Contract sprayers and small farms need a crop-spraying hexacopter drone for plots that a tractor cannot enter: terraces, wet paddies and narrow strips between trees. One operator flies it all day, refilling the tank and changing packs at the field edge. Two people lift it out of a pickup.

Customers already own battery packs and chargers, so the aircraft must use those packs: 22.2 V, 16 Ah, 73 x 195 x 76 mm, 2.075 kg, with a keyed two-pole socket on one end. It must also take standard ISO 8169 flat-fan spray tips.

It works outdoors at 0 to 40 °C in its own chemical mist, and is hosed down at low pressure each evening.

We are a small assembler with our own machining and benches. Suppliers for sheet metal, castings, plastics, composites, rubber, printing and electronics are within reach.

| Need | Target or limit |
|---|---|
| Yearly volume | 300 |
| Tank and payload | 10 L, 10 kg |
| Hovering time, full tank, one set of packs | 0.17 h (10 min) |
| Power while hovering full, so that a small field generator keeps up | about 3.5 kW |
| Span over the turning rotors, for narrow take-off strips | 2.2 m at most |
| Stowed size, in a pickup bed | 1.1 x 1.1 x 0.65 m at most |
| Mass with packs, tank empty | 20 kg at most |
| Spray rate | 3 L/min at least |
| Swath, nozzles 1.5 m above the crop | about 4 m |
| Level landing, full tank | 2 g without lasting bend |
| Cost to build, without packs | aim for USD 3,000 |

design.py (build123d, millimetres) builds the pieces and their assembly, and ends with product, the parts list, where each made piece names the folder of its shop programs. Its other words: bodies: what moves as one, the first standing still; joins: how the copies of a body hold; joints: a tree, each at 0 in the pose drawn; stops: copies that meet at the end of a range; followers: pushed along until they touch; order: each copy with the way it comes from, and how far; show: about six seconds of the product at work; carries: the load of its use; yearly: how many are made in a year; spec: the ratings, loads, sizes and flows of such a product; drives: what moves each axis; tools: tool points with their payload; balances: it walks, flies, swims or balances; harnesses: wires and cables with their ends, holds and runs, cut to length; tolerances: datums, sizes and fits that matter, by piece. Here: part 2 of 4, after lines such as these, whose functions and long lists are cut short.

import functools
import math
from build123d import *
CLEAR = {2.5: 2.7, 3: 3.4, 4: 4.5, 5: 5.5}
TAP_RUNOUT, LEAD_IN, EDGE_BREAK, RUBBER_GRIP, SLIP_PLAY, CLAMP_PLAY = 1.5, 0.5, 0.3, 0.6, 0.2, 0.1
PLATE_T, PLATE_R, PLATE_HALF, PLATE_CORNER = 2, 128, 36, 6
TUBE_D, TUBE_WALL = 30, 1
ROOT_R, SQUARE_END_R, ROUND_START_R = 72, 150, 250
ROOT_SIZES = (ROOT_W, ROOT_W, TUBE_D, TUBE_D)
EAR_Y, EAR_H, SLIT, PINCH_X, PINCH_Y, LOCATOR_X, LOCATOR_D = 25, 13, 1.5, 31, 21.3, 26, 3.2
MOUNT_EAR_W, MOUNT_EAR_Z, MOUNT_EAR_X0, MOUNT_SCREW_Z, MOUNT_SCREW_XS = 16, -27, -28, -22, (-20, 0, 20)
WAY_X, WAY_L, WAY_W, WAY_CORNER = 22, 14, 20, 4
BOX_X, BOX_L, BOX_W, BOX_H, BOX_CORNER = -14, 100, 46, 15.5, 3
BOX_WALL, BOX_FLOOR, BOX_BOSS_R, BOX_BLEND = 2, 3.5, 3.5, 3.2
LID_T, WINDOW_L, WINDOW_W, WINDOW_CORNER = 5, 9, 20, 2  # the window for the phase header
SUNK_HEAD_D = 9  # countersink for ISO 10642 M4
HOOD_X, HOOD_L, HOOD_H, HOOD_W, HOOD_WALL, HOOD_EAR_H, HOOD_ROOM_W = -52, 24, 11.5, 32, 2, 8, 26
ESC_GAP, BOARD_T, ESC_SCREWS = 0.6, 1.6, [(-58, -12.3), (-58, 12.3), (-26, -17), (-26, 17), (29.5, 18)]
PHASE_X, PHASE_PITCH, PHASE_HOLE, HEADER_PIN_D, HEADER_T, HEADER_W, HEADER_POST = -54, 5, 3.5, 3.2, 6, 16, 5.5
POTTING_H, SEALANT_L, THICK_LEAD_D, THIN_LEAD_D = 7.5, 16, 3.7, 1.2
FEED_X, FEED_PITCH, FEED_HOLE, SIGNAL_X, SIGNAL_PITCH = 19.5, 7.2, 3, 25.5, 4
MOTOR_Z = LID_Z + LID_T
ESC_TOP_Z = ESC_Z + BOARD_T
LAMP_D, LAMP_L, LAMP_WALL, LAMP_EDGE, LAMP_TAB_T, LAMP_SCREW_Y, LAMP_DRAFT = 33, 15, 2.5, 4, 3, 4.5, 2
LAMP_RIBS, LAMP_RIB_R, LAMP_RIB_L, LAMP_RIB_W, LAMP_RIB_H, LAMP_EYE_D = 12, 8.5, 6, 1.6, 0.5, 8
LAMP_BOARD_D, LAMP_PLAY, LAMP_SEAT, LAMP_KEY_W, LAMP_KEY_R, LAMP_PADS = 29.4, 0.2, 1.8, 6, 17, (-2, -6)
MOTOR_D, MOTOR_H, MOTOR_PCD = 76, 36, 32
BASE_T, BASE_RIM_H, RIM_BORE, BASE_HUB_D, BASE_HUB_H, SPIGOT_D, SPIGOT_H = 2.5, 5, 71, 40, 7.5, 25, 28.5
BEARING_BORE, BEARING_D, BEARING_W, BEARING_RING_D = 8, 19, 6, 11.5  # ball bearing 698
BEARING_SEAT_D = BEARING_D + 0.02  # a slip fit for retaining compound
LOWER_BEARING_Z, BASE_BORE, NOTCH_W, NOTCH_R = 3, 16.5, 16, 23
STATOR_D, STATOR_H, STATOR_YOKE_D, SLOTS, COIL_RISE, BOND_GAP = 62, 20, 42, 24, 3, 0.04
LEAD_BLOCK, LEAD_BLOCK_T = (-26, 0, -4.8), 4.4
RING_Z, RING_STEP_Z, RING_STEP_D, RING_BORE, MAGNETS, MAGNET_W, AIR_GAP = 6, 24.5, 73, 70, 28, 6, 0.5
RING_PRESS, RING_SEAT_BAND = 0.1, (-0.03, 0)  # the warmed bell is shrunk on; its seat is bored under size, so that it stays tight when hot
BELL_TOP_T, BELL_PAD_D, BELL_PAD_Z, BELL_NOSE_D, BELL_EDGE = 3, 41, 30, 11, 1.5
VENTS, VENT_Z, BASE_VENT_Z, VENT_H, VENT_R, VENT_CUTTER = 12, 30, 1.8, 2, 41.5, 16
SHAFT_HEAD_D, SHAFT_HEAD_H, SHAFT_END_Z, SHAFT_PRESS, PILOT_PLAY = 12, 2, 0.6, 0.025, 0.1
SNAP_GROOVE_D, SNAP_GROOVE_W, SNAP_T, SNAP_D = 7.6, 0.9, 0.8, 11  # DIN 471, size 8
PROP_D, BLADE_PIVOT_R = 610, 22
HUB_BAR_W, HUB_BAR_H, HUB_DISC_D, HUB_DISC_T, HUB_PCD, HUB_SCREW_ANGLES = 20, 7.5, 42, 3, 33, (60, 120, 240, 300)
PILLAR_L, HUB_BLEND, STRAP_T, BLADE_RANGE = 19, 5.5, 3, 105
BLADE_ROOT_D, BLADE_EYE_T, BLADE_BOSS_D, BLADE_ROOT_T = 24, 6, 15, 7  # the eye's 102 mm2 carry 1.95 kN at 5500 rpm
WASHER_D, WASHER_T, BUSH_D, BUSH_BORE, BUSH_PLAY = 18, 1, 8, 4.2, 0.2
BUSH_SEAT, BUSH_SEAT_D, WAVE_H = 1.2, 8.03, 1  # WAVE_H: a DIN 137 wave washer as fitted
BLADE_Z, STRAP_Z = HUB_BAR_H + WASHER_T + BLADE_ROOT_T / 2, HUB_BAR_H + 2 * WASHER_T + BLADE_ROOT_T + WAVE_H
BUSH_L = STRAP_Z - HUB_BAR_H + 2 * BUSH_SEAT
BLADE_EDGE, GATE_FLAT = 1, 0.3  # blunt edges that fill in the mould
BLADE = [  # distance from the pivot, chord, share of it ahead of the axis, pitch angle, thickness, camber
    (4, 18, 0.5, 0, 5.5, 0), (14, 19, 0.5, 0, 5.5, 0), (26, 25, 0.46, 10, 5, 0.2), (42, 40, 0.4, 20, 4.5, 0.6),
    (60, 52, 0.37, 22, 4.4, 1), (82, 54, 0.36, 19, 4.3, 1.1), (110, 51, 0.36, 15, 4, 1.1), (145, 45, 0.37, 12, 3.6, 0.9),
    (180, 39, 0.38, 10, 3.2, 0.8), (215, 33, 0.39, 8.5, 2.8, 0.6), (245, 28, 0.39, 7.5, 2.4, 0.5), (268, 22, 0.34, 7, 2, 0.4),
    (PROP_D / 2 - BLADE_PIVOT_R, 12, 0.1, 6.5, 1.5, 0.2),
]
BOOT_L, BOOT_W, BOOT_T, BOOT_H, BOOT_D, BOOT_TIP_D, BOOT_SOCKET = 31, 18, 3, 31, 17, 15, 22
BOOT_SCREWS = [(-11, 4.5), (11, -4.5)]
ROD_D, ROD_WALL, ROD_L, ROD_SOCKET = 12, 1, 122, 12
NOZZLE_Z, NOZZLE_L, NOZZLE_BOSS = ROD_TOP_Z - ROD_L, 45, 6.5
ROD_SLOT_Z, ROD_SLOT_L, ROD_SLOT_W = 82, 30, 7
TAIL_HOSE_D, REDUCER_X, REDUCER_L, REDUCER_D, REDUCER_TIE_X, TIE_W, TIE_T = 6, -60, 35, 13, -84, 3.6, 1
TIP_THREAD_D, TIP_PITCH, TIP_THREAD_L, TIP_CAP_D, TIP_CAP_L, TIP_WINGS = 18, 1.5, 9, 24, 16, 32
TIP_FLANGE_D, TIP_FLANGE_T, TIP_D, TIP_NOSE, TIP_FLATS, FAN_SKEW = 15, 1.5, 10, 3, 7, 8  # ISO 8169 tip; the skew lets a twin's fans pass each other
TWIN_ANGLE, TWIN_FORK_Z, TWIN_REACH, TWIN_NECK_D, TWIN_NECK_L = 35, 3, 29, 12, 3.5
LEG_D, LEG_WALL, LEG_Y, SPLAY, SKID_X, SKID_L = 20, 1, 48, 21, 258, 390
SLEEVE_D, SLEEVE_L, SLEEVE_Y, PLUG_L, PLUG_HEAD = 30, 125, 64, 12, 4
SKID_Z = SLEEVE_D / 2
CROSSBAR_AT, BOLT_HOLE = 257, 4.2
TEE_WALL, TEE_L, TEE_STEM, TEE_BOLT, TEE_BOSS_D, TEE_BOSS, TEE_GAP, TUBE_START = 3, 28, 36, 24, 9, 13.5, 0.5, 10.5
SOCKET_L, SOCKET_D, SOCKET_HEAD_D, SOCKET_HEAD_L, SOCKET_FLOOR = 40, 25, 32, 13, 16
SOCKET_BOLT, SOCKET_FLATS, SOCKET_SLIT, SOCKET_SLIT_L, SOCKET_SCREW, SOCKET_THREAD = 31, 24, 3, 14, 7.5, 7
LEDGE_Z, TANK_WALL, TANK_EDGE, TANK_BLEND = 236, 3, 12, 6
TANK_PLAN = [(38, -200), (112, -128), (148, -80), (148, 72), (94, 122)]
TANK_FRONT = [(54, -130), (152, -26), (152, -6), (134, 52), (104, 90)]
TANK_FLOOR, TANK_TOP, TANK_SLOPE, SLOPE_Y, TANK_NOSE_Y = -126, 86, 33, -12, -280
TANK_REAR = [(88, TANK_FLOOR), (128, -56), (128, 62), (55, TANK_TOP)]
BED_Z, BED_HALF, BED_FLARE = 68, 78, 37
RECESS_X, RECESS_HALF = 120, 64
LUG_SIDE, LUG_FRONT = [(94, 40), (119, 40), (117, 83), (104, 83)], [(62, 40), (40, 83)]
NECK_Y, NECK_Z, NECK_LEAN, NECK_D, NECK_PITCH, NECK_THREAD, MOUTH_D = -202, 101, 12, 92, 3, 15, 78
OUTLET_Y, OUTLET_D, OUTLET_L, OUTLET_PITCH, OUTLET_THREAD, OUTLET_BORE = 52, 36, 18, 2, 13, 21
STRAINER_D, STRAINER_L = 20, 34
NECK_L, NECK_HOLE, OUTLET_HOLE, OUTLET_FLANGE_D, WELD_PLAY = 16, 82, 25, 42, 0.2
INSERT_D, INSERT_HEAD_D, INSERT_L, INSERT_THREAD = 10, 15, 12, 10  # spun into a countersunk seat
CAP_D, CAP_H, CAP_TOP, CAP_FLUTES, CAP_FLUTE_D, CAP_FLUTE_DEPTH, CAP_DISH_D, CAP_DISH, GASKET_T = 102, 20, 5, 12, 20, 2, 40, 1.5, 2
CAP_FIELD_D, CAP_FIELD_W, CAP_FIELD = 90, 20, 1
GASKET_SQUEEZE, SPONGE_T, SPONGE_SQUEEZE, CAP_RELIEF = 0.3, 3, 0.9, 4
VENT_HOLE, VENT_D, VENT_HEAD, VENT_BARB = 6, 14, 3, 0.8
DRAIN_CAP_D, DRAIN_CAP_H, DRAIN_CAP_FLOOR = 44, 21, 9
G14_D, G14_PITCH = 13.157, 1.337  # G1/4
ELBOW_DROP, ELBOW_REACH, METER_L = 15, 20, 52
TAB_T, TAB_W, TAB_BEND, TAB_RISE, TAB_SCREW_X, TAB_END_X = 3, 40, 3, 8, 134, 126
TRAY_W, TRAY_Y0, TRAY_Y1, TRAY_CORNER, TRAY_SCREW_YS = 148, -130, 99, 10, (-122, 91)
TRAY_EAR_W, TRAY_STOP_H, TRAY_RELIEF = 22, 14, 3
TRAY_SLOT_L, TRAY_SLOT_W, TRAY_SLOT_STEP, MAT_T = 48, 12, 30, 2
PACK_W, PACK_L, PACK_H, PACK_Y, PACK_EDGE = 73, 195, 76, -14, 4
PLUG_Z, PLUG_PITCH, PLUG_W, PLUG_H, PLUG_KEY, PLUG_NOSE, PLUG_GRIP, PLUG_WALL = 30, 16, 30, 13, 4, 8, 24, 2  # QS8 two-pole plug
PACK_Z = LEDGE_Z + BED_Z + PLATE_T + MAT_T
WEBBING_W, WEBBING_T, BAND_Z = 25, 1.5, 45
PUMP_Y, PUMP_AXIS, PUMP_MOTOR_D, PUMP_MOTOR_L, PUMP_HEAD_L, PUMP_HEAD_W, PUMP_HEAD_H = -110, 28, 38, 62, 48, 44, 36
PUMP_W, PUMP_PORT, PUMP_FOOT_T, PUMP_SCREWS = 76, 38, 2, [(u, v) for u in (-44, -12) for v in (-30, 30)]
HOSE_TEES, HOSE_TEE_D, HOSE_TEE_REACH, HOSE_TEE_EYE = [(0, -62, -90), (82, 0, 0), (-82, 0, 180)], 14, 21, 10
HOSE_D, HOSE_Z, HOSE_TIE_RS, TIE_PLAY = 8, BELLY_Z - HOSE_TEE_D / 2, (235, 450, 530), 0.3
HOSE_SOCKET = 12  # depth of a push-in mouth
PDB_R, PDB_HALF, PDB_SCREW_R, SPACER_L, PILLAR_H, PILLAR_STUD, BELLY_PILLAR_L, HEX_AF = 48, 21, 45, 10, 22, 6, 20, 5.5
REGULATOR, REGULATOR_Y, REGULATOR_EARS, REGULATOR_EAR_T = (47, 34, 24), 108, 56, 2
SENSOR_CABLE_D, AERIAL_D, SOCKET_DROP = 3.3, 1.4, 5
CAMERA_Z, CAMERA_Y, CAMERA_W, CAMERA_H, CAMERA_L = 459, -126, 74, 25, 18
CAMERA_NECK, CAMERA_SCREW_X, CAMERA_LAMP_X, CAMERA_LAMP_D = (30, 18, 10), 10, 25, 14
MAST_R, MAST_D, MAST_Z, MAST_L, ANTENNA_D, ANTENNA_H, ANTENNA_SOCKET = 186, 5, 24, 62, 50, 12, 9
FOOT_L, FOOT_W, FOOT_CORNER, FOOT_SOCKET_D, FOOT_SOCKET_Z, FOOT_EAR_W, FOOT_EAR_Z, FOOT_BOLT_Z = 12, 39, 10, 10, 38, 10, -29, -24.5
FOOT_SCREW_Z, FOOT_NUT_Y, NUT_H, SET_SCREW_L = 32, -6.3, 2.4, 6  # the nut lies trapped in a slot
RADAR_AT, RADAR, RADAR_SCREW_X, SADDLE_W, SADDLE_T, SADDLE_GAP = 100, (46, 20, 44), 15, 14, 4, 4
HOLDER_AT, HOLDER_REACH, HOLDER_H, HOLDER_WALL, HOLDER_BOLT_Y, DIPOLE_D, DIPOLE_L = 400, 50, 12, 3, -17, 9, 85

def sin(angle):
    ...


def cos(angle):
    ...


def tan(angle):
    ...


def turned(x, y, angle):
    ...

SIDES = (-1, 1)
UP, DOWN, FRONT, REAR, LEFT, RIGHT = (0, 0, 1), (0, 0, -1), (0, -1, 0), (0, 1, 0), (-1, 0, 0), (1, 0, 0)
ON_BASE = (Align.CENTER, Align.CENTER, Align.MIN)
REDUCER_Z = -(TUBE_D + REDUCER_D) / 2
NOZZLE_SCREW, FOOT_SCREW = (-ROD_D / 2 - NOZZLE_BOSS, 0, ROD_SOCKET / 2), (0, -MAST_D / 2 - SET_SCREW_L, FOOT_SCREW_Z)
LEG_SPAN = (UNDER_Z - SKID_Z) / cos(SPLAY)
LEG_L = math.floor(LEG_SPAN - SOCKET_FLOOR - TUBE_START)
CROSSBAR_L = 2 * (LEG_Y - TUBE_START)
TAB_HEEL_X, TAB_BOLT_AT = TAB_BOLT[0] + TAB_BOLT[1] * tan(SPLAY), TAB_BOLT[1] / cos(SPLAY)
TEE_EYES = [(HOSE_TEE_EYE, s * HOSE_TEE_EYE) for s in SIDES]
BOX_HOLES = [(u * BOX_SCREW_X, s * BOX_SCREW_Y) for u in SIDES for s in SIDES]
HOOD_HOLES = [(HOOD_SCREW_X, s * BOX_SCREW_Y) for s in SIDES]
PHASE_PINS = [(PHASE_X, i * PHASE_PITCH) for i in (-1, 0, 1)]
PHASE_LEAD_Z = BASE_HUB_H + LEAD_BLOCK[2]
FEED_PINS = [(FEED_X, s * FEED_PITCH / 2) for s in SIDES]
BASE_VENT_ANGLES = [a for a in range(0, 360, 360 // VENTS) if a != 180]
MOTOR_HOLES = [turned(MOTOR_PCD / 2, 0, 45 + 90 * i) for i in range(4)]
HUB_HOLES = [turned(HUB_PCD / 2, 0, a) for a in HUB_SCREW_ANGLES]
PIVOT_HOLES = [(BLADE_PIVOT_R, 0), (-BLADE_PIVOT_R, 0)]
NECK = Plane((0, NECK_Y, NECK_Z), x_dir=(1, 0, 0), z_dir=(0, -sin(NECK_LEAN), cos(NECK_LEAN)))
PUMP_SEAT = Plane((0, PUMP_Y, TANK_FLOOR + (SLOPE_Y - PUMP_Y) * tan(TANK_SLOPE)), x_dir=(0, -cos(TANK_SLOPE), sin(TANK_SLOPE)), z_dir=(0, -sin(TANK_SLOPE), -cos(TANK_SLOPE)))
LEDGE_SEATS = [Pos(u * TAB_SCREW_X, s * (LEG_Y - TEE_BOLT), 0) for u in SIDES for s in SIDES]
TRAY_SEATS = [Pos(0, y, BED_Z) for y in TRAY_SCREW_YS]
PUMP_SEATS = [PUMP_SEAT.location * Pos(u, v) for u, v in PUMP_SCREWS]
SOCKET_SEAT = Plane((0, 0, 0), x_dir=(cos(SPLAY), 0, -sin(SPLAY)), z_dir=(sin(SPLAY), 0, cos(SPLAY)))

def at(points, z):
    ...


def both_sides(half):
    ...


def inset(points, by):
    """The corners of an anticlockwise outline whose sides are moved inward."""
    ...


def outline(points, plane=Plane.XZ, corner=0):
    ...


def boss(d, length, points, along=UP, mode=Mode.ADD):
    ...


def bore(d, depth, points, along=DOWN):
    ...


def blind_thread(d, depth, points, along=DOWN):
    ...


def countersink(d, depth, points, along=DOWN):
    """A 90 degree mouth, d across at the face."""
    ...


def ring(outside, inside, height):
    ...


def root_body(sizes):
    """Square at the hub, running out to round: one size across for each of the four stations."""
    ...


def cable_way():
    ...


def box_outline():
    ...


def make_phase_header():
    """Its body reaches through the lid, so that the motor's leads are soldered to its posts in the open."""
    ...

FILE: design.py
def make_way_sealant():
    """Shuts the cable way round the six leads, and dams the potting."""
    with BuildPart() as sealant:
        extrude(cable_way(), BOX_FLOOR)
        bore(THICK_LEAD_D, BOX_FLOOR, at(FEED_PINS, BOX_FLOOR))
        bore(THIN_LEAD_D, BOX_FLOOR, [(SIGNAL_X, (i - 1.5) * SIGNAL_PITCH, BOX_FLOOR) for i in range(4)])
    return sealant.part


def lid_window():
    with BuildSketch() as window:
        with Locations((PHASE_X, 0)):
            RectangleRounded(WINDOW_L, WINDOW_W, WINDOW_CORNER)
    return window.sketch


def make_box_lid():
    with BuildPart() as lid:
        extrude(box_outline(), LID_T)
        extrude(lid_window(), LID_T, mode=Mode.SUBTRACT)
        bore(3, LID_T, at(BOX_HOLES, LID_T))
        bore(CLEAR[3], LID_T, at(HOOD_HOLES, LID_T))
        bore(CLEAR[4], LID_T, at(MOTOR_HOLES, LID_T))
        countersink(SUNK_HEAD_D, (SUNK_HEAD_D - CLEAR[4]) / 2, at(MOTOR_HOLES, 0), UP)
    return lid.part


def hood_room():
    with BuildSketch() as room:
        with Locations((HOOD_L / 2 + HOOD_WALL, 0)):
            RectangleRounded(2 * HOOD_L, HOOD_ROOM_W, WAY_CORNER)
    return room.sketch


def make_lead_hood():
    """Covers the phase leads between the header and the motor's base."""
    with BuildPart() as hood:
        with BuildSketch():
            RectangleRounded(HOOD_L, BOX_W, BOX_CORNER)
        extrude(amount=HOOD_EAR_H)
        Box(HOOD_L, HOOD_W, HOOD_H, align=ON_BASE)
        extrude(hood_room(), HOOD_H - HOOD_WALL, mode=Mode.SUBTRACT)
        bore(CLEAR[3], HOOD_H, [(x - HOOD_X, y, HOOD_H) for x, y in HOOD_HOLES])
    return hood.part


def make_hood_sealant():
    """Fills the lid's window and buries the three soldered joints; the hood is bedded on it."""
    header = Pos(0, 0, ESC_TOP_Z - MOTOR_Z) * make_phase_header()
    with BuildPart() as sealant:
        extrude(Pos(HOOD_X, 0) * hood_room(), HOOD_H - HOOD_WALL)
        split(bisect_by=Plane.YZ.offset(PHASE_X + SEALANT_L / 2), keep=Keep.BOTTOM)
        extrude(lid_window(), -LID_T)
        add(header, mode=Mode.SUBTRACT)
        bore(THICK_LEAD_D, SEALANT_L, at(PHASE_PINS, PHASE_LEAD_Z), RIGHT)
    return sealant.part


def lamp_outline(play=0):
    """The lamp board with the key that clocks it; with play, its seat."""
    with BuildSketch() as plan:
        Circle(LAMP_BOARD_D / 2 + play)
        Rectangle(LAMP_KEY_W + 2 * play, LAMP_KEY_R + play, align=(Align.CENTER, Align.MAX))
        fillet(plan.vertices().filter_by(lambda v: v.Y < -LAMP_KEY_W), 1)
    return plan.sketch


def lamp_room():
    inside, depth = LAMP_D / 2 - LAMP_WALL, LAMP_L - LAMP_WALL
    with BuildPart() as room:
        Cone(inside, inside - depth * tan(LAMP_DRAFT), depth, align=ON_BASE)
        fillet(room.edges().sort_by(Axis.Z)[-1], LAMP_EDGE - LAMP_WALL)
        extrude(lamp_outline(LAMP_PLAY), LAMP_SEAT)
    return room.part


def make_lamp_cap():
    """A clear cup that shuts the lamp board in against the clamp's end; y is up."""
    with BuildPart() as cap:
        Cone(LAMP_D / 2, LAMP_D / 2 - LAMP_L * tan(LAMP_DRAFT), LAMP_L, align=ON_BASE)
        fillet(cap.edges().sort_by(Axis.Z)[-1], LAMP_EDGE)
        with BuildSketch():
            RectangleRounded(MOUNT_EAR_W + 1, -MOUNT_EAR_Z, LAMP_TAB_T, align=(Align.CENTER, Align.MAX))
        extrude(amount=LAMP_TAB_T, taper=LAMP_DRAFT)
        with BuildSketch(Plane.XY.offset(LAMP_L)):
            Circle(LAMP_EYE_D / 2)
            with PolarLocations(LAMP_RIB_R, LAMP_RIBS):
                Rectangle(LAMP_RIB_L, LAMP_RIB_W)
        extrude(amount=LAMP_RIB_H, taper=45)
        add(lamp_room(), mode=Mode.SUBTRACT)
        bore(CLEAR[3], LAMP_TAB_T, [(s * LAMP_SCREW_Y, MOUNT_SCREW_Z, LAMP_TAB_T) for s in SIDES])
    return cap.part


def make_lamp_board():
    with BuildPart() as board:
        extrude(lamp_outline(), BOARD_T)
    return board.part


# ---- Motor
def make_motor_base():
    seat, r, rim, c, e = BEARING_SEAT_D / 2, MOTOR_D / 2, RIM_BORE / 2, LEAD_IN, EDGE_BREAK
    lower, upper = LOWER_BEARING_Z + BEARING_W, SPIGOT_H - BEARING_W
    with BuildPart() as base:
        revolve(outline([
            (seat + c, 0), (r - e, 0), (r, e), (r, BASE_RIM_H - e), (r - e, BASE_RIM_H), (rim + e, BASE_RIM_H), (rim, BASE_RIM_H - e), (rim, BASE_T),
            (BASE_HUB_D / 2, BASE_T), (BASE_HUB_D / 2, BASE_HUB_H), (SPIGOT_D / 2, BASE_HUB_H), (SPIGOT_D / 2, SPIGOT_H - c),
            (SPIGOT_D / 2 - c, SPIGOT_H), (seat + c, SPIGOT_H), (seat, SPIGOT_H - c), (seat, upper), (BASE_BORE / 2, upper),
            (BASE_BORE / 2, lower), (seat, lower), (seat, c)]), Axis.Z)
        bore(4, BASE_HUB_H, at(MOTOR_HOLES, BASE_HUB_H))
        with BuildSketch():
            with Locations((-NOTCH_R, 0)):
                RectangleRounded(MOTOR_D / 2, NOTCH_W, BOX_BLEND, align=(Align.MAX, Align.CENTER))
        extrude(amount=BASE_RIM_H, mode=Mode.SUBTRACT)
        bore(VENT_CUTTER, VENT_H, at([turned(VENT_R, 0, a) for a in BASE_VENT_ANGLES], BASE_VENT_Z), UP)
    return base.part


def make_motor_bell():
    r, ceiling = MOTOR_D / 2, MOTOR_H - BELL_TOP_T
    with BuildPart() as bell:
        revolve(outline([
            (BEARING_BORE / 2, SPIGOT_H), (BELL_NOSE_D / 2, SPIGOT_H), (BELL_NOSE_D / 2, BELL_PAD_Z), (BELL_PAD_D / 2, BELL_PAD_Z),
            (BELL_PAD_D / 2, ceiling), (RIM_BORE / 2, ceiling), (RIM_BORE / 2, SPIGOT_H), (RING_STEP_D / 2, SPIGOT_H),
            (RING_STEP_D / 2, RING_STEP_Z + LEAD_IN), (RING_STEP_D / 2 + LEAD_IN, RING_STEP_Z), (r - EDGE_BREAK, RING_STEP_Z), (r, RING_STEP_Z + EDGE_BREAK),
            (r, MOTOR_H - BELL_EDGE), (r - BELL_EDGE, MOTOR_H), (BEARING_BORE / 2 + LEAD_IN, MOTOR_H), (BEARING_BORE / 2, MOTOR_H - LEAD_IN)]), Axis.Z)
        bore(3, MOTOR_H - BELL_PAD_Z, at(HUB_HOLES, MOTOR_H))
        with BuildSketch(Plane.XY.offset(VENT_Z)):
            with PolarLocations(VENT_R, VENTS):
                Circle(VENT_CUTTER / 2)
        extrude(amount=VENT_H, mode=Mode.SUBTRACT)
    return bell.part


def motor_shaft_profile():
    r, groove = BEARING_BORE / 2, LOWER_BEARING_Z - SNAP_GROOVE_W
    seat, top = r + SHAFT_PRESS / 2, MOTOR_H + SHAFT_HEAD_H
    return [(0, SHAFT_END_Z), (r - LEAD_IN, SHAFT_END_Z), (r, SHAFT_END_Z + LEAD_IN), (r, groove), (SNAP_GROOVE_D / 2, groove),
            (SNAP_GROOVE_D / 2, LOWER_BEARING_Z), (r, LOWER_BEARING_Z), (r, SPIGOT_H), (seat, SPIGOT_H + LEAD_IN), (seat, MOTOR_H),
            (SHAFT_HEAD_D / 2, MOTOR_H), (SHAFT_HEAD_D / 2, top), (0, top)]


def make_motor_shaft():
    """Its head carries the thrust from the bell and centres the blade hub."""
    with BuildPart() as shaft:
        revolve(outline(motor_shaft_profile()), Axis.Z)
    return shaft.part


def make_stator():
    tooth = (STATOR_D - STATOR_YOKE_D) / 2
    with BuildPart() as stator:
        with BuildSketch():
            Circle(STATOR_D / 2)
            Circle(STATOR_D / 2 - 1.2, mode=Mode.SUBTRACT)
            with PolarLocations(STATOR_D / 2, SLOTS, 180 / SLOTS):
                Rectangle(4, 1.8, mode=Mode.SUBTRACT)
            with PolarLocations((STATOR_D - tooth) / 2 - 0.5, SLOTS):
                Rectangle(tooth, 2.6)
            Circle(STATOR_YOKE_D / 2)
            Circle((SPIGOT_D + BOND_GAP) / 2, mode=Mode.SUBTRACT)
        extrude(amount=STATOR_H)
        countersink(SPIGOT_D + 1.2, 0.6, [(0, 0, 0)], UP)
        with Locations((0, 0, STATOR_H / 2)):
            with PolarLocations((STATOR_D - tooth) / 2, SLOTS):
                Box(tooth - 3, 5.4, STATOR_H + 2 * COIL_RISE)
        with Locations(LEAD_BLOCK):
            Box(LEAD_BLOCK_T, 2 * PHASE_PITCH + THICK_LEAD_D, LEAD_BLOCK_T)
    return stator.part


def make_magnet_ring():
    step = (RING_STEP_D + RING_PRESS) / 2
    with BuildPart() as rotor:
        revolve(outline([(RING_BORE / 2, RING_Z), (MOTOR_D / 2, RING_Z), (MOTOR_D / 2, RING_STEP_Z), (step, RING_STEP_Z),
                         (step, SPIGOT_H - LEAD_IN), (step - LEAD_IN, SPIGOT_H), (RING_BORE / 2, SPIGOT_H)]), Axis.Z)
        with BuildSketch(Plane.XY.offset(BASE_HUB_H)):
            with PolarLocations(STATOR_D / 2 + AIR_GAP, MAGNETS):
                Rectangle((RING_BORE - STATOR_D) / 2, MAGNET_W, align=(Align.MIN, Align.CENTER))
        extrude(amount=STATOR_H)
    return rotor.part


# ---- Propeller
def hub_foot():
    with BuildSketch() as foot:
        Circle(HUB_DISC_D / 2)
        SlotCenterToCenter(2 * BLADE_PIVOT_R, HUB_BAR_W)
        fillet(foot.vertices().filter_by(lambda v: abs(v.X) < HUB_DISC_D / 2), HUB_BLEND)
    return foot.sketch


def make_propeller_hub():
    with BuildPart() as hub:
        extrude(hub_foot(), HUB_DISC_T)
        with BuildSketch():
            SlotCenterToCenter(2 * BLADE_PIVOT_R, HUB_BAR_W)
        extrude(amount=HUB_BAR_H)
        Box(PILLAR_L, HUB_BAR_W, STRAP_Z - LEAD_IN, align=ON_BASE)
        bore(CLEAR[3], HUB_DISC_T, at(HUB_HOLES, HUB_DISC_T))
        bore(4, HUB_BAR_H, at(PIVOT_HOLES, HUB_BAR_H))
        bore(BUSH_SEAT_D, BUSH_SEAT, at(PIVOT_HOLES, HUB_BAR_H))
        bore(SHAFT_HEAD_D + PILOT_PLAY, SHAFT_HEAD_H + LEAD_IN, [(0, 0, 0)], UP)
    return hub.part


def make_hub_top_plate():
    with BuildPart() as strap:
        with BuildSketch():
            SlotCenterToCenter(2 * BLADE_PIVOT_R, HUB_BAR_W)
        extrude(amount=STRAP_T)
        bore(CLEAR[4], STRAP_T, at(PIVOT_HOLES, STRAP_T))
        bore(BUSH_SEAT_D, BUSH_SEAT, at(PIVOT_HOLES, 0), UP)
    return strap.part


def make_friction_washer():
    return ring(WASHER_D, BUSH_D + 2 * BUSH_PLAY, WASHER_T)


def make_pivot_bush():
    """Clamped metal to metal in its seats in hub and top plate, which take the blade's pull; the screw is only stretched."""
    return ring(BUSH_D, BUSH_BORE, BUSH_L)


def aerofoil(row, hand, face):
    """Points from the leading to the trailing edge: of the back (face 1), the camber line (0) or the face (-1)."""
    x, chord, ahead, pitch, thick, camber = row
    points = []
    for share, full in ((0, 0), (0.08, 0.55), (0.2, 0.88), (0.38, 1), (0.6, 0.82), (0.8, 0.48), (1, 0)):
        rise = 4 * camber * share * (1 - share) + face * (BLADE_EDGE + (thick - BLADE_EDGE) * full) / 2
        y, z = turned((ahead - share) * chord, rise, pitch)
        points.append((x, hand * y, z))
    return points


def blade(hand):
    """hand 1 lifts when it turns anticlockwise, seen from above."""
    sections = []
    for row in BLADE:
        back, face = aerofoil(row, 1, 1), aerofoil(row, 1, -1)
        with BuildLine() as rim:
            Spline(*back)
            Line(back[-1], face[-1])
            Spline(*reversed(face))
            Line(face[0], back[0])
        sections.append(Face(rim.wire()))
    r, half = BLADE_ROOT_D / 2, BLADE_EYE_T / 2
    with BuildPart() as piece:
        loft(sections)
        revolve(outline([(0, -half), (r - half * tan(2), -half), (r, 0), (r - half * tan(2), half), (0, half)], Plane.YZ), Axis.Z)
        split(bisect_by=Plane.YZ.offset(GATE_FLAT - r))
        with BuildSketch():
            Circle(BLADE_BOSS_D / 2)
        extrude(amount=BLADE_ROOT_T / 2, both=True, taper=2)
        bore(BUSH_D + BUSH_PLAY, BLADE_ROOT_T, [(0, 0, BLADE_ROOT_T / 2)])
        if hand < 0:
            mirror(about=Plane.XZ, mode=Mode.REPLACE)
    return piece.part


def make_blade_ccw():
    return blade(1)


def make_blade_cw():
    return blade(-1)


# ---- Nozzles
def make_boot_plate():
    with BuildPart() as plate:
        with BuildSketch():
            RectangleRounded(BOOT_L, BOOT_W, BOOT_T)
        extrude(amount=BOOT_T)
        bore(CLEAR[3], BOOT_T, at(BOOT_SCREWS, BOOT_T))
    return plate.part


def make_rod_boot():
    """The rubber root, vulcanised to its plate, that lets a drop rod yield when it strikes the crop."""
    length = BOOT_H - BOOT_T
    with BuildPart() as boot:
        with Locations((0, 0, -length)):
            Cone(BOOT_TIP_D / 2, BOOT_D / 2, length, align=ON_BASE)
        bore(ROD_D, BOOT_SOCKET, [(0, 0, -length)], UP)
    return boot.part


def make_drop_rod():
    """The nozzle's hose enters by the slot and runs down inside; the nozzle's screw reaches into the hole."""
    with BuildPart() as rod:
        add(ring(ROD_D, ROD_D - 2 * ROD_WALL, ROD_L))
        with BuildSketch(Plane.YZ):
            with Locations((0, ROD_SLOT_Z)):
                SlotOverall(ROD_SLOT_L, ROD_SLOT_W, rotation=90)
        extrude(amount=-ROD_D, mode=Mode.SUBTRACT)
        bore(LOCATOR_D, ROD_D, [NOZZLE_SCREW], RIGHT)
    return rod.part


def make_hose_reducer():
    """The origin is its small mouth; the large one looks toward -x."""
    with BuildPart() as reducer:
        boss(REDUCER_D - 2, REDUCER_L, [(0, 0, 0)], LEFT)
        boss(REDUCER_D, REDUCER_L / 2, [(2 - REDUCER_L, 0, 0)], RIGHT)
        bore(HOSE_D, HOSE_SOCKET, [(-REDUCER_L, 0, 0)], RIGHT)
        bore(TAIL_HOSE_D, HOSE_SOCKET, [(0, 0, 0)], LEFT)
        bore(4, REDUCER_L, [(0, 0, 0)], LEFT)
    return reducer.part


def make_reducer_tie():
    """Round the arm's tube and the reducer under it."""
    lean = math.degrees(math.asin((TUBE_D - REDUCER_D) / 2 / REDUCER_Z))
    with BuildPart() as band:
        with BuildSketch(Plane.YZ):
            for t, mode in ((TIE_T, Mode.ADD), (0, Mode.SUBTRACT)):
                y, z = turned(REDUCER_D / 2 + t, 0, lean)
                Polygon(*both_sides([(y, z + REDUCER_Z), turned(TUBE_D / 2 + t, 0, lean)]), align=None, mode=mode)
                Circle(TUBE_D / 2 + t, mode=mode)
                with Locations((0, REDUCER_Z)):
                    Circle(REDUCER_D / 2 + t, mode=mode)
        extrude(amount=TIE_W / 2, both=True)
    return band.part


def make_nozzle_body():
    """Rod socket, anti-drip valve and outlet thread; the origin is the push-in inlet in the socket's floor."""
    with BuildPart() as body:
        revolve(outline([(0, ROD_SOCKET), (8, ROD_SOCKET), (8, -22), (10.5, -24), (10.5, -32), (TIP_THREAD_D / 2, -33), (TIP_THREAD_D / 2, -NOZZLE_L), (0, -NOZZLE_L)]), Axis.Z)
        boss(15, 22, [(-10, 0, -11)], (1, 0, 0))
        with BuildSketch(Plane.YZ.offset(11)):
            with Locations((0, -11)):
                Circle(11.5)
                with PolarLocations(12.5, 8):
                    Circle(2.5, mode=Mode.SUBTRACT)
        extrude(amount=13)
        boss(10, 4, [(24, 0, -11)], (1, 0, 0))
        boss(8, NOZZLE_BOSS, [NOZZLE_SCREW], RIGHT)
        bore(3, ROD_D, [NOZZLE_SCREW], RIGHT)
        bore(ROD_D + SLIP_PLAY, ROD_SOCKET, [(0, 0, ROD_SOCKET)])
        bore(TAIL_HOSE_D, HOSE_SOCKET, [(0, 0, 0)])
        bore(4, NOZZLE_L, [(0, 0, 0)])
    return body.part


def twin_outlet(side):
    """The end face of a branch of the twin adapter; -z points out of it."""
    return Pos(0, 0, TWIN_FORK_Z) * Rot(0, side * TWIN_ANGLE, 0) * Pos(0, 0, -TWIN_REACH)


def make_twin_adapter():
    """Its nut clamps its flange on the nozzle body, with the branches set across the track."""
    with BuildPart() as twin:
        with Locations(*[twin_outlet(s) for s in SIDES]):
            Cylinder(TIP_THREAD_D / 2, TIP_THREAD_L + 1, align=ON_BASE)
            Cylinder(7, TWIN_REACH - 3, align=ON_BASE)
        split(bisect_by=Plane.XY.offset(-TWIN_NECK_L), keep=Keep.BOTTOM)
        boss(TWIN_NECK_D, TWIN_NECK_L, [(0, 0, 0)], DOWN)
        boss(TIP_FLANGE_D, TIP_FLANGE_T, [(0, 0, 0)], DOWN)
        with Locations(*[twin_outlet(s) for s in SIDES]):
            Cylinder(2, TWIN_REACH - 10.5, align=ON_BASE, mode=Mode.SUBTRACT)
        bore(4, 7, [(0, 0, 0)])
        bore(3.5, 14, [(-7, 0, -6.5)], RIGHT)
    return twin.part


def nut_room(hole):
    """The thread of a cap or nut, and the lip that draws a flange against the end of the male thread."""
    bore(TIP_THREAD_D, TIP_THREAD_L + TIP_FLANGE_T, [(0, 0, TIP_THREAD_L)])
    bore(hole + SLIP_PLAY, TIP_CAP_L, [(0, 0, 0)])


def make_twin_nut():
    with BuildPart() as nut:
        boss(TIP_CAP_D - 1, TIP_THREAD_L + 2 * TIP_FLANGE_T, [(0, 0, TIP_THREAD_L)], DOWN)
        nut_room(TWIN_NECK_D)
    return nut.part


def make_tip_cap():
    with BuildPart() as cap:
        boss(TIP_CAP_D, TIP_CAP_L, [(0, 0, TIP_THREAD_L)], DOWN)
        fillet(cap.edges().sort_by(Axis.Z)[0], 3)
        with BuildSketch(Plane.YZ):
            with Locations((0, 2)):
                RectangleRounded(TIP_WINGS, 12, 2)
        extrude(amount=2, both=True)
        nut_room(TIP_D)
    return cap.part


def make_spray_tip():
    """The origin is its seat. Its fan spreads along x, and is set by the flats while the cap is tightened."""
    end = TIP_THREAD_L - TIP_CAP_L - TIP_NOSE
    with BuildPart() as tip:
        boss(TIP_FLANGE_D, TIP_FLANGE_T, [(0, 0, 0)], DOWN)
        boss(TIP_D, -end, [(0, 0, 0)], DOWN)
        with Locations(*[(0, s * (TIP_FLATS + TIP_D) / 2, end) for s in SIDES]):
            Box(TIP_D, TIP_D, 2 * TIP_NOSE, mode=Mode.SUBTRACT)
        with Locations((0, 0, end)):
            Box(TIP_FLANGE_D, 1, TIP_NOSE, mode=Mode.SUBTRACT)
        bore(1.2, TIP_CAP_L, [(0, 0, 0)])
    return tip.part


# ---- Landing gear
def gear_tube(length, across_x, across_y=()):
    with BuildPart() as tube:
        add(ring(LEG_D, LEG_D - 2 * LEG_WALL, length))
        bore(BOLT_HOLE, 2 * LEG_D, [(-LEG_D, 0, z) for z in across_x], (1, 0, 0))
        if across_y:
            bore(BOLT_HOLE, 2 * LEG_D, [(0, -LEG_D, z) for z in across_y], (0, 1, 0))
    return tube.part


LEG_BOLTS = ([TEE_BOLT - TUBE_START, CROSSBAR_AT - TUBE_START], [LEG_SPAN - SOCKET_BOLT - TUBE_START])
SKID_BOLTS = ([SKID_L / 2 + s * LEG_Y for s in SIDES], [])
CROSSBAR_BOLTS = ([CROSSBAR_L / 2 + s * (LEG_Y - TEE_BOLT) for s in SIDES], [])


def make_leg():
    return gear_tube(LEG_L, *LEG_BOLTS)


def make_skid():
    return gear_tube(SKID_L, *SKID_BOLTS)


def make_cross_bar():
    return gear_tube(CROSSBAR_L, *CROSSBAR_BOLTS)


def tee_room():
    with BuildPart() as tubes:
        boss(LEG_D, 2 * TEE_L, [(-TEE_L, 0, 0)], (1, 0, 0))
        boss(LEG_D, 2 * TEE_STEM, [(0, 0, 0)], (0, 1, 0))
    return tubes.part


def make_tee_half():
    """The through tube lies along x and the stem along y; two halves are bolted face to face."""
    outside = LEG_D + 2 * TEE_WALL
    with BuildPart() as half:
        boss(outside, 2 * TEE_L, [(-TEE_L, 0, 0)], (1, 0, 0))
        boss(outside, 2 * TEE_STEM, [(0, 0, 0)], (0, 1, 0))
        with Locations((0, 0, 0), (0, TEE_BOLT, 0)):
            Cone(TEE_BOSS_D / 2 + 1, TEE_BOSS_D / 2, TEE_BOSS, align=ON_BASE)
        with BuildSketch(Plane.XY.offset(TEE_GAP)):
            Rectangle(TEE_L, 2 * TEE_STEM)
        extrude(amount=outside, taper=1.5, mode=Mode.INTERSECT)
        add(tee_room(), mode=Mode.SUBTRACT)
        bore(CLEAR[4], TEE_BOSS, [(0, 0, TEE_BOSS), (0, TEE_BOLT, TEE_BOSS)])
    return half.part


def make_leg_socket():
    """Its axis is the leg's; the origin is the middle of the slanted face that seats under the hub."""
    with BuildPart() as socket:
        boss(SOCKET_D, SOCKET_L, [(0, 0, -SOCKET_L)])
        boss(SOCKET_HEAD_D, 2 * SOCKET_HEAD_L, [(0, 0, -SOCKET_HEAD_L)])
        split(bisect_by=SOCKET_SEAT, keep=Keep.BOTTOM)
        bore(LEG_D + SLIP_PLAY, SOCKET_L, [(0, 0, -SOCKET_FLOOR)])
        countersink(LEG_D + SLIP_PLAY + 2 * LEAD_IN, LEAD_IN, [(0, 0, -SOCKET_L)], UP)
        with BuildSketch(Plane.XY.offset(-SOCKET_L)):
            Rectangle(SOCKET_HEAD_D, SOCKET_HEAD_D)
            Rectangle(SOCKET_HEAD_D, SOCKET_FLATS, mode=Mode.SUBTRACT)
            Rectangle(SOCKET_HEAD_D, SOCKET_SLIT)
        extrude(amount=SOCKET_SLIT_L, mode=Mode.SUBTRACT)
        bore(CLEAR[4], SOCKET_D, [(0, -SOCKET_D / 2, -SOCKET_BOLT)], (0, 1, 0))
        blind_thread(3, SOCKET_THREAD, [SOCKET_SEAT.from_local_coords((u * SOCKET_SCREW, v * SOCKET_SCREW)) for u in SIDES for v in SIDES], -SOCKET_SEAT.z_dir)
    return socket.part


def make_skid_sleeve():
    return ring(SLEEVE_D, LEG_D - RUBBER_GRIP, SLEEVE_L)


def make_skid_plug():
    with BuildPart() as plug:
        Cylinder(LEG_D / 2, PLUG_HEAD, align=ON_BASE)
        fillet(plug.edges().sort_by(Axis.Z)[-1], PLUG_HEAD - 1)
        boss(LEG_D - 2 * LEG_WALL + RUBBER_GRIP, PLUG_L, [(0, 0, 0)], DOWN)
        bore(LEG_D - 6 * LEG_WALL, PLUG_L, [(0, 0, 0)])
    return plug.part


def make_tank_tab():
    """The origin is the heel where the outer faces of foot and upright would meet."""
    foot, rise = TAB_END_X - TAB_HEEL_X, TAB_BOLT_AT + TAB_RISE
    crook = (-TAB_T / tan((90 - SPLAY) / 2), TAB_T)
    with BuildPart() as tab:
        with BuildSketch(Plane.XZ) as side:
            Polygon((foot, 0), (0, 0), turned(0, rise, SPLAY), turned(-TAB_T, rise, SPLAY), crook, (foot, TAB_T), align=None)
            fillet(side.vertices().sort_by_distance(crook)[0], TAB_BEND)
            fillet(side.vertices().sort_by_distance((0, 0))[0], TAB_BEND + TAB_T)
        extrude(amount=TAB_W / 2, both=True)
        x, z = turned(0, TAB_BOLT_AT, SPLAY)
        bore(CLEAR[4], TAB_T, [(x, s * TEE_BOLT / 2, z) for s in SIDES], (-cos(SPLAY), 0, -sin(SPLAY)))
        bore(CLEAR[5] + 1, TAB_T, [(TAB_SCREW_X - TAB_HEEL_X, s * TEE_BOLT / 2, TAB_T) for s in SIDES])
    return tab.part

# ---- Tank
@functools.cache
def tank_body(wall=0):
    """The tank as a solid, or with wall the room inside it."""
    nose = (TANK_NOSE_Y, TANK_FLOOR + (SLOPE_Y - TANK_NOSE_Y) * tan(TANK_SLOPE))
    far = -2 * TANK_NOSE_Y
    with BuildPart() as neck:
        with BuildSketch(NECK.offset(-NECK_L - wall)):
            Circle(NECK_D / 2 - wall)
        extrude(amount=TANK_NOSE_Y)
        split(bisect_by=PUMP_SEAT.offset(-wall - 1), keep=Keep.BOTTOM)
        fillet(neck.faces().filter_by(GeomType.PLANE).sort_by(Axis.Z)[0].edges(), TANK_EDGE - wall)
    with BuildPart() as recesses:
        with Locations(*[(s * (RECESS_X + RECESS_HALF), 0, -wall) for s in SIDES]):
            Box(2 * (RECESS_HALF + wall), 2 * (RECESS_HALF + wall), far, align=ON_BASE)
        fillet(recesses.edges(), TANK_BLEND + wall)
    with BuildPart() as lug:
        extrude(outline(inset(LUG_SIDE, wall), Plane.YZ), far, both=True)
        extrude(outline(inset(both_sides(LUG_FRONT), wall)), far, both=True, mode=Mode.INTERSECT)
        fillet(lug.edges(), TANK_BLEND - wall)
    with BuildPart() as body:
        extrude(outline(inset(both_sides(TANK_PLAN), wall), Plane.XY), far, both=True)
        extrude(outline(inset(both_sides(TANK_FRONT), wall)), far, both=True, mode=Mode.INTERSECT)
        side = [(SLOPE_Y, TANK_FLOOR), *TANK_REAR, (TANK_NOSE_Y, TANK_TOP), nose]
        extrude(outline(inset(side, wall), Plane.YZ), far, both=True, mode=Mode.INTERSECT)
        fillet(body.edges(), TANK_EDGE - wall)
        bed = both_sides([(BED_HALF, BED_Z), (BED_HALF + TANK_TOP * tan(BED_FLARE), BED_Z + TANK_TOP)])
        trough = extrude(outline(inset(bed, -wall), corner=TANK_BLEND + wall), far, both=True, mode=Mode.PRIVATE)
        for hollow in (trough, recesses.part):
            before = body.part
            add(hollow, mode=Mode.SUBTRACT)
            fillet(new_edges(before, hollow, combined=body.part), TANK_BLEND - wall)
        add(neck.part)
        add(lug.part)
    return body.part


def insert_body():
    with BuildPart() as body:
        r, head = INSERT_D / 2, INSERT_HEAD_D / 2
        revolve(outline([(0, 0), (0, -INSERT_L), (r, -INSERT_L), (r, r - head), (head, 0)]), Axis.Z)
    return body.part


def make_tank():
    seat = insert_body()
    with BuildPart() as tank:
        add(tank_body())
        add(tank_body(TANK_WALL), mode=Mode.SUBTRACT)
        bore(NECK_HOLE, NECK_L + 2 * TANK_WALL, [NECK.origin], -NECK.z_dir)
        bore(OUTLET_HOLE, 2 * TANK_WALL, [(0, OUTLET_Y, TANK_FLOOR)], UP)
        with Locations(*LEDGE_SEATS, *TRAY_SEATS, *PUMP_SEATS):
            add(seat, mode=Mode.SUBTRACT)
    return tank.part


def make_filler_cap():
    """The origin is the seat of its gasket."""
    rim = CAP_TOP - CAP_H
    with BuildPart() as cap:
        revolve(outline([
            (VENT_HOLE / 2, 0), (NECK_D / 2, 0), (NECK_D / 2, rim), (CAP_D / 2, rim), (CAP_D / 2, CAP_TOP - CAP_DISH), (CAP_D / 2 - CAP_DISH, CAP_TOP),
            (CAP_DISH_D / 2, CAP_TOP), (CAP_DISH_D / 2, CAP_TOP - CAP_DISH), (VENT_HOLE / 2, CAP_TOP - CAP_DISH)]), Axis.Z)
        with BuildSketch(Plane.XY.offset(rim)):
            with PolarLocations((CAP_D + CAP_FLUTE_D) / 2 - CAP_FLUTE_DEPTH, CAP_FLUTES):
                Circle(CAP_FLUTE_D / 2)
        extrude(amount=CAP_H, mode=Mode.SUBTRACT)
        with BuildSketch(Plane.XY.offset(CAP_TOP)):
            Circle(CAP_FIELD_D / 2)
            Circle(CAP_FIELD_D / 2 - CAP_FIELD_W, mode=Mode.SUBTRACT)
        extrude(amount=-CAP_FIELD, mode=Mode.SUBTRACT)
    return cap.part


def make_filler_gasket():
    return ring(NECK_D + RUBBER_GRIP, MOUTH_D, SPONGE_T)


def make_outlet_cap():
    with BuildPart() as cap:
        boss(DRAIN_CAP_D, DRAIN_CAP_H, [(0, 0, -DRAIN_CAP_FLOOR)])
        bore(OUTLET_D, DRAIN_CAP_H, [(0, 0, 0)], UP)
        bore(G14_D, DRAIN_CAP_FLOOR, [(0, 0, 0)])
    return cap.part


def make_outlet_gasket():
    return ring(OUTLET_D, STRAINER_D - RUBBER_GRIP, GASKET_T)


def tray_floor():
    with BuildSketch() as floor:
        with Locations((0, PACK_Y)):
            Rectangle(TRAY_W, PACK_L)
            with GridLocations(PACK_W, TRAY_SLOT_STEP, 2, 6):
                SlotOverall(TRAY_SLOT_L, TRAY_SLOT_W, mode=Mode.SUBTRACT)
            with GridLocations(TRAY_EAR_W + TRAY_RELIEF, PACK_L, 2, 2):
                Rectangle(TRAY_RELIEF, 2 * TRAY_RELIEF, mode=Mode.SUBTRACT)
        with Locations((0, (TRAY_Y0 + TRAY_Y1) / 2)):
            RectangleRounded(TRAY_EAR_W, TRAY_Y1 - TRAY_Y0, PLATE_CORNER)
        with Locations(*[(0, y) for y in TRAY_SCREW_YS]):
            Circle((CLEAR[5] + 1) / 2, mode=Mode.SUBTRACT)
    return floor.sketch


def make_battery_tray():
    """Each pack lies between two stops that are bent up from its floor."""
    t, width = PLATE_T, (TRAY_W - TRAY_EAR_W) / 2 - TRAY_RELIEF
    with BuildPart() as stop:
        with BuildSketch(Plane.YZ) as side:
            Polygon((-t, 0), (2 * t, 0), (2 * t, TRAY_STOP_H), (t, TRAY_STOP_H), (t, t), (-t, t), align=None)
            fillet(side.vertices().sort_by_distance((t, t))[0], t)
            fillet(side.vertices().sort_by_distance((2 * t, 0))[0], 2 * t)
        extrude(amount=width / 2, both=True)
    with BuildPart() as tray:
        extrude(tray_floor(), t)
        with Locations(*[Pos(0, PACK_Y) * Rot(0, 0, a) * Pos(s * (TRAY_W - width) / 2, PACK_L / 2) for a in (0, 180) for s in SIDES]):
            add(stop.part)
    return tray.part


def make_battery_mat():
    with BuildPart() as mat:
        with BuildSketch():
            RectangleRounded(2 * PACK_W, PACK_L, TRAY_CORNER)
        extrude(amount=MAT_T)
    return mat.part


# ---- Sensors' holders
def make_mast_foot():
    """A slit collar that follows the taper of the inner arm."""
    with BuildPart() as foot:
        with BuildSketch(Plane.YZ):
            RectangleRounded(FOOT_W, FOOT_W, FOOT_CORNER)
            RectangleRounded(FOOT_EAR_W, -FOOT_EAR_Z, 1, align=(Align.CENTER, Align.MAX))
            Rectangle(SLIT, -FOOT_EAR_Z, align=(Align.CENTER, Align.MAX), mode=Mode.SUBTRACT)
        extrude(amount=FOOT_L / 2, both=True)
        boss(FOOT_SOCKET_D, FOOT_SOCKET_Z, [(0, 0, 0)])
        Box(FOOT_SOCKET_D, -FOOT_SCREW[1], FOOT_SOCKET_Z, align=(Align.CENTER, Align.MAX, Align.MIN))
        with Locations((0, FOOT_NUT_Y, FOOT_SCREW_Z - HEX_AF / 2 / cos(30) - SLIP_PLAY)):
            Box(HEX_AF + 2 * SLIP_PLAY, NUT_H + 2 * SLIP_PLAY, FOOT_SOCKET_Z, align=(Align.CENTER, Align.MIN, Align.MIN), mode=Mode.SUBTRACT)
        bore(CLEAR[3], -FOOT_SCREW[1], [FOOT_SCREW], REAR)
        with Locations((ROOT_R - MAST_R, 0, 0)):
            add(root_body(ROOT_SIZES), mode=Mode.SUBTRACT)
        bore(MAST_D + SLIP_PLAY, FOOT_SOCKET_Z, [(0, 0, MAST_Z)], UP)
        bore(CLEAR[3], FOOT_EAR_W, [(0, -FOOT_EAR_W / 2, FOOT_BOLT_Z)], (0, 1, 0))
    return foot.part


def make_mast():
    with BuildPart() as mast:
        Cylinder(MAST_D / 2, MAST_L, align=ON_BASE)
    return mast.part


def make_radar_saddle():
    """Draws the radar's back against the leg."""
    front, back = SADDLE_GAP - LEG_D / 2, LEG_D / 2 + SADDLE_T
    with BuildPart() as saddle:
        with BuildSketch():
            with Locations((0, front)):
                RectangleRounded(2 * RADAR_SCREW_X + 10, back - front, 2, align=(Align.CENTER, Align.MIN))
            with Locations((0, -LEG_D / 2)):
                SlotCenterToCenter(LEG_D, LEG_D, rotation=90, mode=Mode.SUBTRACT)
        extrude(amount=SADDLE_W / 2, both=True)
        bore(CLEAR[3], back - front, [(s * RADAR_SCREW_X, front, 0) for s in SIDES], (0, 1, 0))
    return saddle.part


def make_aerial_holder():
    """A slit collar on a rear leg, with an arm along y that keeps a dipole clear of the tube."""
    with BuildPart() as holder:
        with BuildSketch():
            Circle(LEG_D / 2 + HOLDER_WALL)
            Rectangle(2 * HOLDER_WALL, HOLDER_REACH, align=(Align.CENTER, Align.MIN))
            RectangleRounded(FOOT_EAR_W, FOOT_EAR_W / 2 - HOLDER_BOLT_Y, 1, align=(Align.CENTER, Align.MAX))
            Rectangle(SLIT, HOLDER_REACH, align=(Align.CENTER, Align.MAX), mode=Mode.SUBTRACT)
            Circle((LEG_D + CLAMP_PLAY) / 2, mode=Mode.SUBTRACT)
            with Locations((0, HOLDER_REACH)):
                Circle(DIPOLE_D / 2 + HOLDER_WALL)
                Circle((DIPOLE_D + SLIP_PLAY) / 2, mode=Mode.SUBTRACT)
        extrude(amount=HOLDER_H / 2, both=True)
        bore(CLEAR[3], FOOT_EAR_W, [(-FOOT_EAR_W / 2, HOLDER_BOLT_Y, 0)], RIGHT)
    return holder.part


# ---- Bought units, by their outsides
def make_case(size, sockets=()):
    """A cased board; sockets are the (x, side) of its connector mouths."""
    length, width, height = size
    with BuildPart() as case:
        with BuildSketch():
            RectangleRounded(length, width, 3)
        extrude(amount=height)
        chamfer(case.edges().group_by(Axis.Z)[-1], 1)
        for x, s in sockets:
            with Locations((x, s * width / 2, height - SOCKET_DROP)):
                Box(13, 1, 6, mode=Mode.SUBTRACT)
    return case.part


def make_pump_regulator():
    with BuildPart() as case:
        with BuildSketch():
            RectangleRounded(*REGULATOR[:2], 2)
        extrude(amount=REGULATOR[2])
        with BuildSketch():
            SlotCenterToCenter(REGULATOR_EARS, 8)
        extrude(amount=REGULATOR_EAR_T)
        bore(CLEAR[3], REGULATOR_EAR_T, [(s * REGULATOR_EARS / 2, 0, REGULATOR_EAR_T) for s in SIDES])
    return case.part


def make_camera():
    """The origin is the middle of its back; it looks toward -y."""
    width, height, neck = CAMERA_NECK
    with BuildPart() as camera:
        with BuildSketch(Plane.XZ.offset(neck)):
            RectangleRounded(CAMERA_W, CAMERA_H, 10)
        extrude(amount=CAMERA_L)
        chamfer(camera.faces().sort_by(Axis.Y)[0].edges(), 2)
        brow = [(-neck - CAMERA_L + 1, 0), (-neck, 0), (-neck, 17), (-neck - 9, 17), (-neck - CAMERA_L + 1, 13)]
        extrude(outline(brow, Plane.YZ), width / 2, both=True)
        with BuildSketch(Plane.XZ):
            RectangleRounded(width, height, 2)
        extrude(amount=neck)
        bore(CAMERA_LAMP_D, 3, [(x, -neck - CAMERA_L, 0) for x in (-CAMERA_LAMP_X, 0, CAMERA_LAMP_X)], (0, 1, 0))
        bore(3, 8, [(s * CAMERA_SCREW_X, 0, 0) for s in SIDES], (0, -1, 0))
    return camera.part


def make_camera_lens():
    with BuildPart() as lens:
        Cylinder(CAMERA_LAMP_D / 2, 4, align=ON_BASE)
        fillet(lens.edges().sort_by(Axis.Z)[-1], 2.5)
    return lens.part


RADAR_HOLES = [(s * RADAR_SCREW_X * cos(SPLAY), 0, s * RADAR_SCREW_X * sin(SPLAY)) for s in SIDES]


def make_height_radar():
    with BuildPart() as radar:
        Box(*RADAR, align=(Align.CENTER, Align.MAX, Align.CENTER))
        fillet(radar.edges(), 3)
        bore(3, 8, RADAR_HOLES, (0, -1, 0))
    return radar.part


def make_gnss_antenna():
    with BuildPart() as antenna:
        boss(ANTENNA_D, ANTENNA_H, [(0, 0, 1)])
        fillet(antenna.edges().sort_by(Axis.Z)[-1], 7)
        fillet(antenna.edges().sort_by(Axis.Z)[0], 3)
        boss(2 * MAST_D, ANTENNA_SOCKET + 1, [(0, 0, -ANTENNA_SOCKET)])
        bore(MAST_D + 0.1, ANTENNA_SOCKET, [(0, 0, 0)])
    return antenna.part


def make_dipole():
    """It hangs by its collar, where its lead leaves."""
    with BuildPart() as dipole:
        boss(DIPOLE_D, DIPOLE_L, [(0, 0, 0)], DOWN)
        chamfer(dipole.edges().sort_by(Axis.Z)[0], 2)
        boss(DIPOLE_D + HOLDER_WALL, HOLDER_WALL, [(0, 0, 0)])
    return dipole.part


def plug_section(wall=0):
    """Two corners are cut off at the minus pole, so that the plug goes in one way only."""
    x, z = PLUG_W / 2, PLUG_H / 2
    return outline(inset([(-x, -z), (x - PLUG_KEY, -z), (x, PLUG_KEY - z), (x, z - PLUG_KEY), (x - PLUG_KEY, z), (-x, z)], -wall))


def make_battery():
    socket = Pos(0, PACK_L / 2, PLUG_Z)
    with BuildPart() as pack:
        Box(PACK_W, PACK_L, PACK_H, align=ON_BASE)
        fillet(pack.edges(), PACK_EDGE)
        extrude(socket * plug_section(PLUG_WALL), PLUG_NOSE, REAR)
        extrude(socket * plug_section(), PLUG_NOSE, REAR, mode=Mode.SUBTRACT)
    return pack.part


def make_battery_plug():
    """The origin is the middle of its shoulder."""
    with BuildPart() as plug:
        extrude(plug_section(PLUG_WALL), PLUG_GRIP, REAR)
        extrude(plug_section(), PLUG_NOSE, FRONT)
    return plug.part


def make_pack_band():
    with BuildPart() as band:
        with BuildSketch():
            RectangleRounded(2 * (PACK_W + WEBBING_T), PACK_L + 2 * WEBBING_T, PACK_EDGE + WEBBING_T)
            RectangleRounded(2 * PACK_W, PACK_L, PACK_EDGE, mode=Mode.SUBTRACT)
        extrude(amount=WEBBING_W)
    return band.part


def make_battery_strap():
    """Over both packs and round both cross bars; the origin is the middle of the packs' top."""
    corner = Vector(PACK_W - PACK_EDGE, -PACK_EDGE)
    bar = Vector(SKID_X - CROSSBAR_AT * sin(SPLAY), SKID_Z + CROSSBAR_AT * cos(SPLAY) - (PACK_Z + PACK_H))
    span = bar - corner
    angle = math.degrees(math.atan2(span.Y, span.X) + math.acos((PACK_EDGE - LEG_D / 2) / span.length))
    normal = Vector(cos(angle), sin(angle))
    with BuildPart() as strap:
        with BuildSketch(Plane.XZ):
            with BuildLine():
                for t in (0, WEBBING_T):
                    Line((0, t), (corner.X, t))
                    RadiusArc((corner.X, t), corner + normal * (PACK_EDGE + t), PACK_EDGE + t)
                    Line(corner + normal * (PACK_EDGE + t), bar + normal * (LEG_D / 2 + t))
                Line((0, 0), (0, WEBBING_T))
                Line(bar + normal * (LEG_D / 2), bar + normal * (LEG_D / 2 + WEBBING_T))
            make_face()
            with Locations(bar):
                Circle(LEG_D / 2 + 2 * WEBBING_T)
                Circle(LEG_D / 2 + 0.02, mode=Mode.SUBTRACT)
            mirror(about=Plane.YZ)
        extrude(amount=WEBBING_W / 2 - 1, both=True)
    return strap.part


def make_pump():
    """Foot, motor, head, pressure switch and two push-in ports; x runs up the tank's slope and z away from it."""
    with BuildPart() as pump:
        boss(PUMP_MOTOR_D, PUMP_MOTOR_L, [(0, 0, PUMP_AXIS)], (-1, 0, 0))
        fillet(pump.edges().sort_by(Axis.X)[0], 3)
        with BuildSketch(Plane.YZ):
            with Locations((0, PUMP_AXIS)):
                RectangleRounded(PUMP_HEAD_W, PUMP_HEAD_H, 4)
        extrude(amount=PUMP_HEAD_L)
        with BuildSketch(Plane.YZ.offset(PUMP_HEAD_L)):
            with Locations((0, PUMP_AXIS)):
                RectangleRounded(28, 24, 4)
        extrude(amount=13)
        with Locations(((PUMP_SCREWS[0][0] + PUMP_SCREWS[-1][0]) / 2, 0, 0)):
            Box(46, PUMP_W, PUMP_FOOT_T, align=ON_BASE)
            Box(40, 24, PUMP_AXIS - 12, align=ON_BASE)
        boss(13, PUMP_W - 16, [(PUMP_PORT, 8 - PUMP_W / 2, PUMP_AXIS)], (0, 1, 0))
        boss(11, PUMP_W, [(PUMP_PORT, -PUMP_W / 2, PUMP_AXIS)], (0, 1, 0))
        for s in SIDES:
            bore(HOSE_D, HOSE_SOCKET, [(PUMP_PORT, s * PUMP_W / 2, PUMP_AXIS)], (0, -s, 0))
        bore(5, PUMP_W, [(PUMP_PORT, -PUMP_W / 2, PUMP_AXIS)], (0, 1, 0))
        bore(CLEAR[5] + 1, PUMP_FOOT_T, at(PUMP_SCREWS, PUMP_FOOT_T))
        bore(25, 44, [(-8, 0, PUMP_AXIS)], (-1, 0, 0))
        bore(5.05, 28 + PUMP_MOTOR_L, [(28, 0, PUMP_AXIS)], (-1, 0, 0))
        bore(20, 10, [(12, 0, PUMP_AXIS)], (1, 0, 0))
    return pump.part


def make_pump_rotor():
    with BuildPart() as rotor:
        boss(24, 43.8, [(-8.1, 0, 0)], (-1, 0, 0))
        boss(5, 84, [(27, 0, 0)], (-1, 0, 0))
        boss(16, 6, [(14, 0, 1.2)], (1, 0, 0))
    return rotor.part


def make_pump_valve_cover():
    with BuildPart() as cover:
        with BuildSketch():
            RectangleRounded(PUMP_HEAD_L - 4, PUMP_HEAD_W - 8, 6)
        extrude(amount=4)
        Cone(14, 11, 8, align=ON_BASE)
        with GridLocations(PUMP_HEAD_L - 14, PUMP_HEAD_W - 18, 2, 2):
            Cylinder(3, 6.5, align=ON_BASE)
    return cover.part


def make_outlet_elbow():
    """The origin is its shoulder; the push-in mouth looks toward -x."""
    with BuildPart() as elbow:
        boss(G14_D, DRAIN_CAP_FLOOR - 1, [(0, 0, 0)])
        with BuildSketch():
            RegularPolygon(8.5, 6, major_radius=False)
        extrude(amount=-5)
        boss(13, ELBOW_DROP, [(0, 0, 0)], DOWN)
        boss(HOSE_TEE_D, ELBOW_REACH + 8, [(8, 0, -ELBOW_DROP)], (-1, 0, 0))
        bore(6, ELBOW_DROP + DRAIN_CAP_FLOOR, [(0, 0, DRAIN_CAP_FLOOR)])
        bore(8, ELBOW_REACH + 4, [(4, 0, -ELBOW_DROP)], (-1, 0, 0))
    return elbow.part


def make_flow_meter():
    with BuildPart() as meter:
        boss(8, METER_L + 14, [(14, 0, 0)], (-1, 0, 0))
        boss(13, METER_L, [(0, 0, 0)], (-1, 0, 0))
        bore(HOSE_D, HOSE_SOCKET, [(-METER_L, 0, 0)], RIGHT)
        boss(30, 20, [(-22, 0, -9)])
        bore(5, METER_L + 14, [(14, 0, 0)], (-1, 0, 0))
    return meter.part


def make_strainer():
    with BuildPart() as basket:
        Cylinder(STRAINER_D / 2, STRAINER_L, align=ON_BASE)
        bore(STRAINER_D - 2, STRAINER_L - 1, [(0, 0, 0)], UP)
        with Locations((0, 0, STRAINER_L / 2 + 1)):
            with PolarLocations(STRAINER_D / 2, 10):
                Box(5, 3, 24, mode=Mode.SUBTRACT)
    return basket.part


def make_hose_tee():
    """The branch looks toward +x; a mounting eye lies in each crook."""
    r = HOSE_TEE_D / 2
    with BuildPart() as tee:
        for way in ((0, 1, 0), (0, -1, 0), (1, 0, 0)):
            boss(HOSE_TEE_D - 1, HOSE_TEE_REACH - r - 3, [Vector(way) * r], way)
            boss(HOSE_TEE_D - 3, HOSE_TEE_REACH, [(0, 0, 0)], way)
            bore(HOSE_D, HOSE_SOCKET, [Vector(way) * (HOSE_TEE_REACH - HOSE_SOCKET)], way)
        boss(10, HOSE_TEE_D, at(TEE_EYES, -r))
        bore(CLEAR[3], HOSE_TEE_D, at(TEE_EYES, r))
        bore(5, 2 * HOSE_TEE_REACH, [(0, -HOSE_TEE_REACH, 0)], (0, 1, 0))
        bore(4.5, HOSE_TEE_REACH, [(0, 0, 0)], (1, 0, 0))
    return tee.part
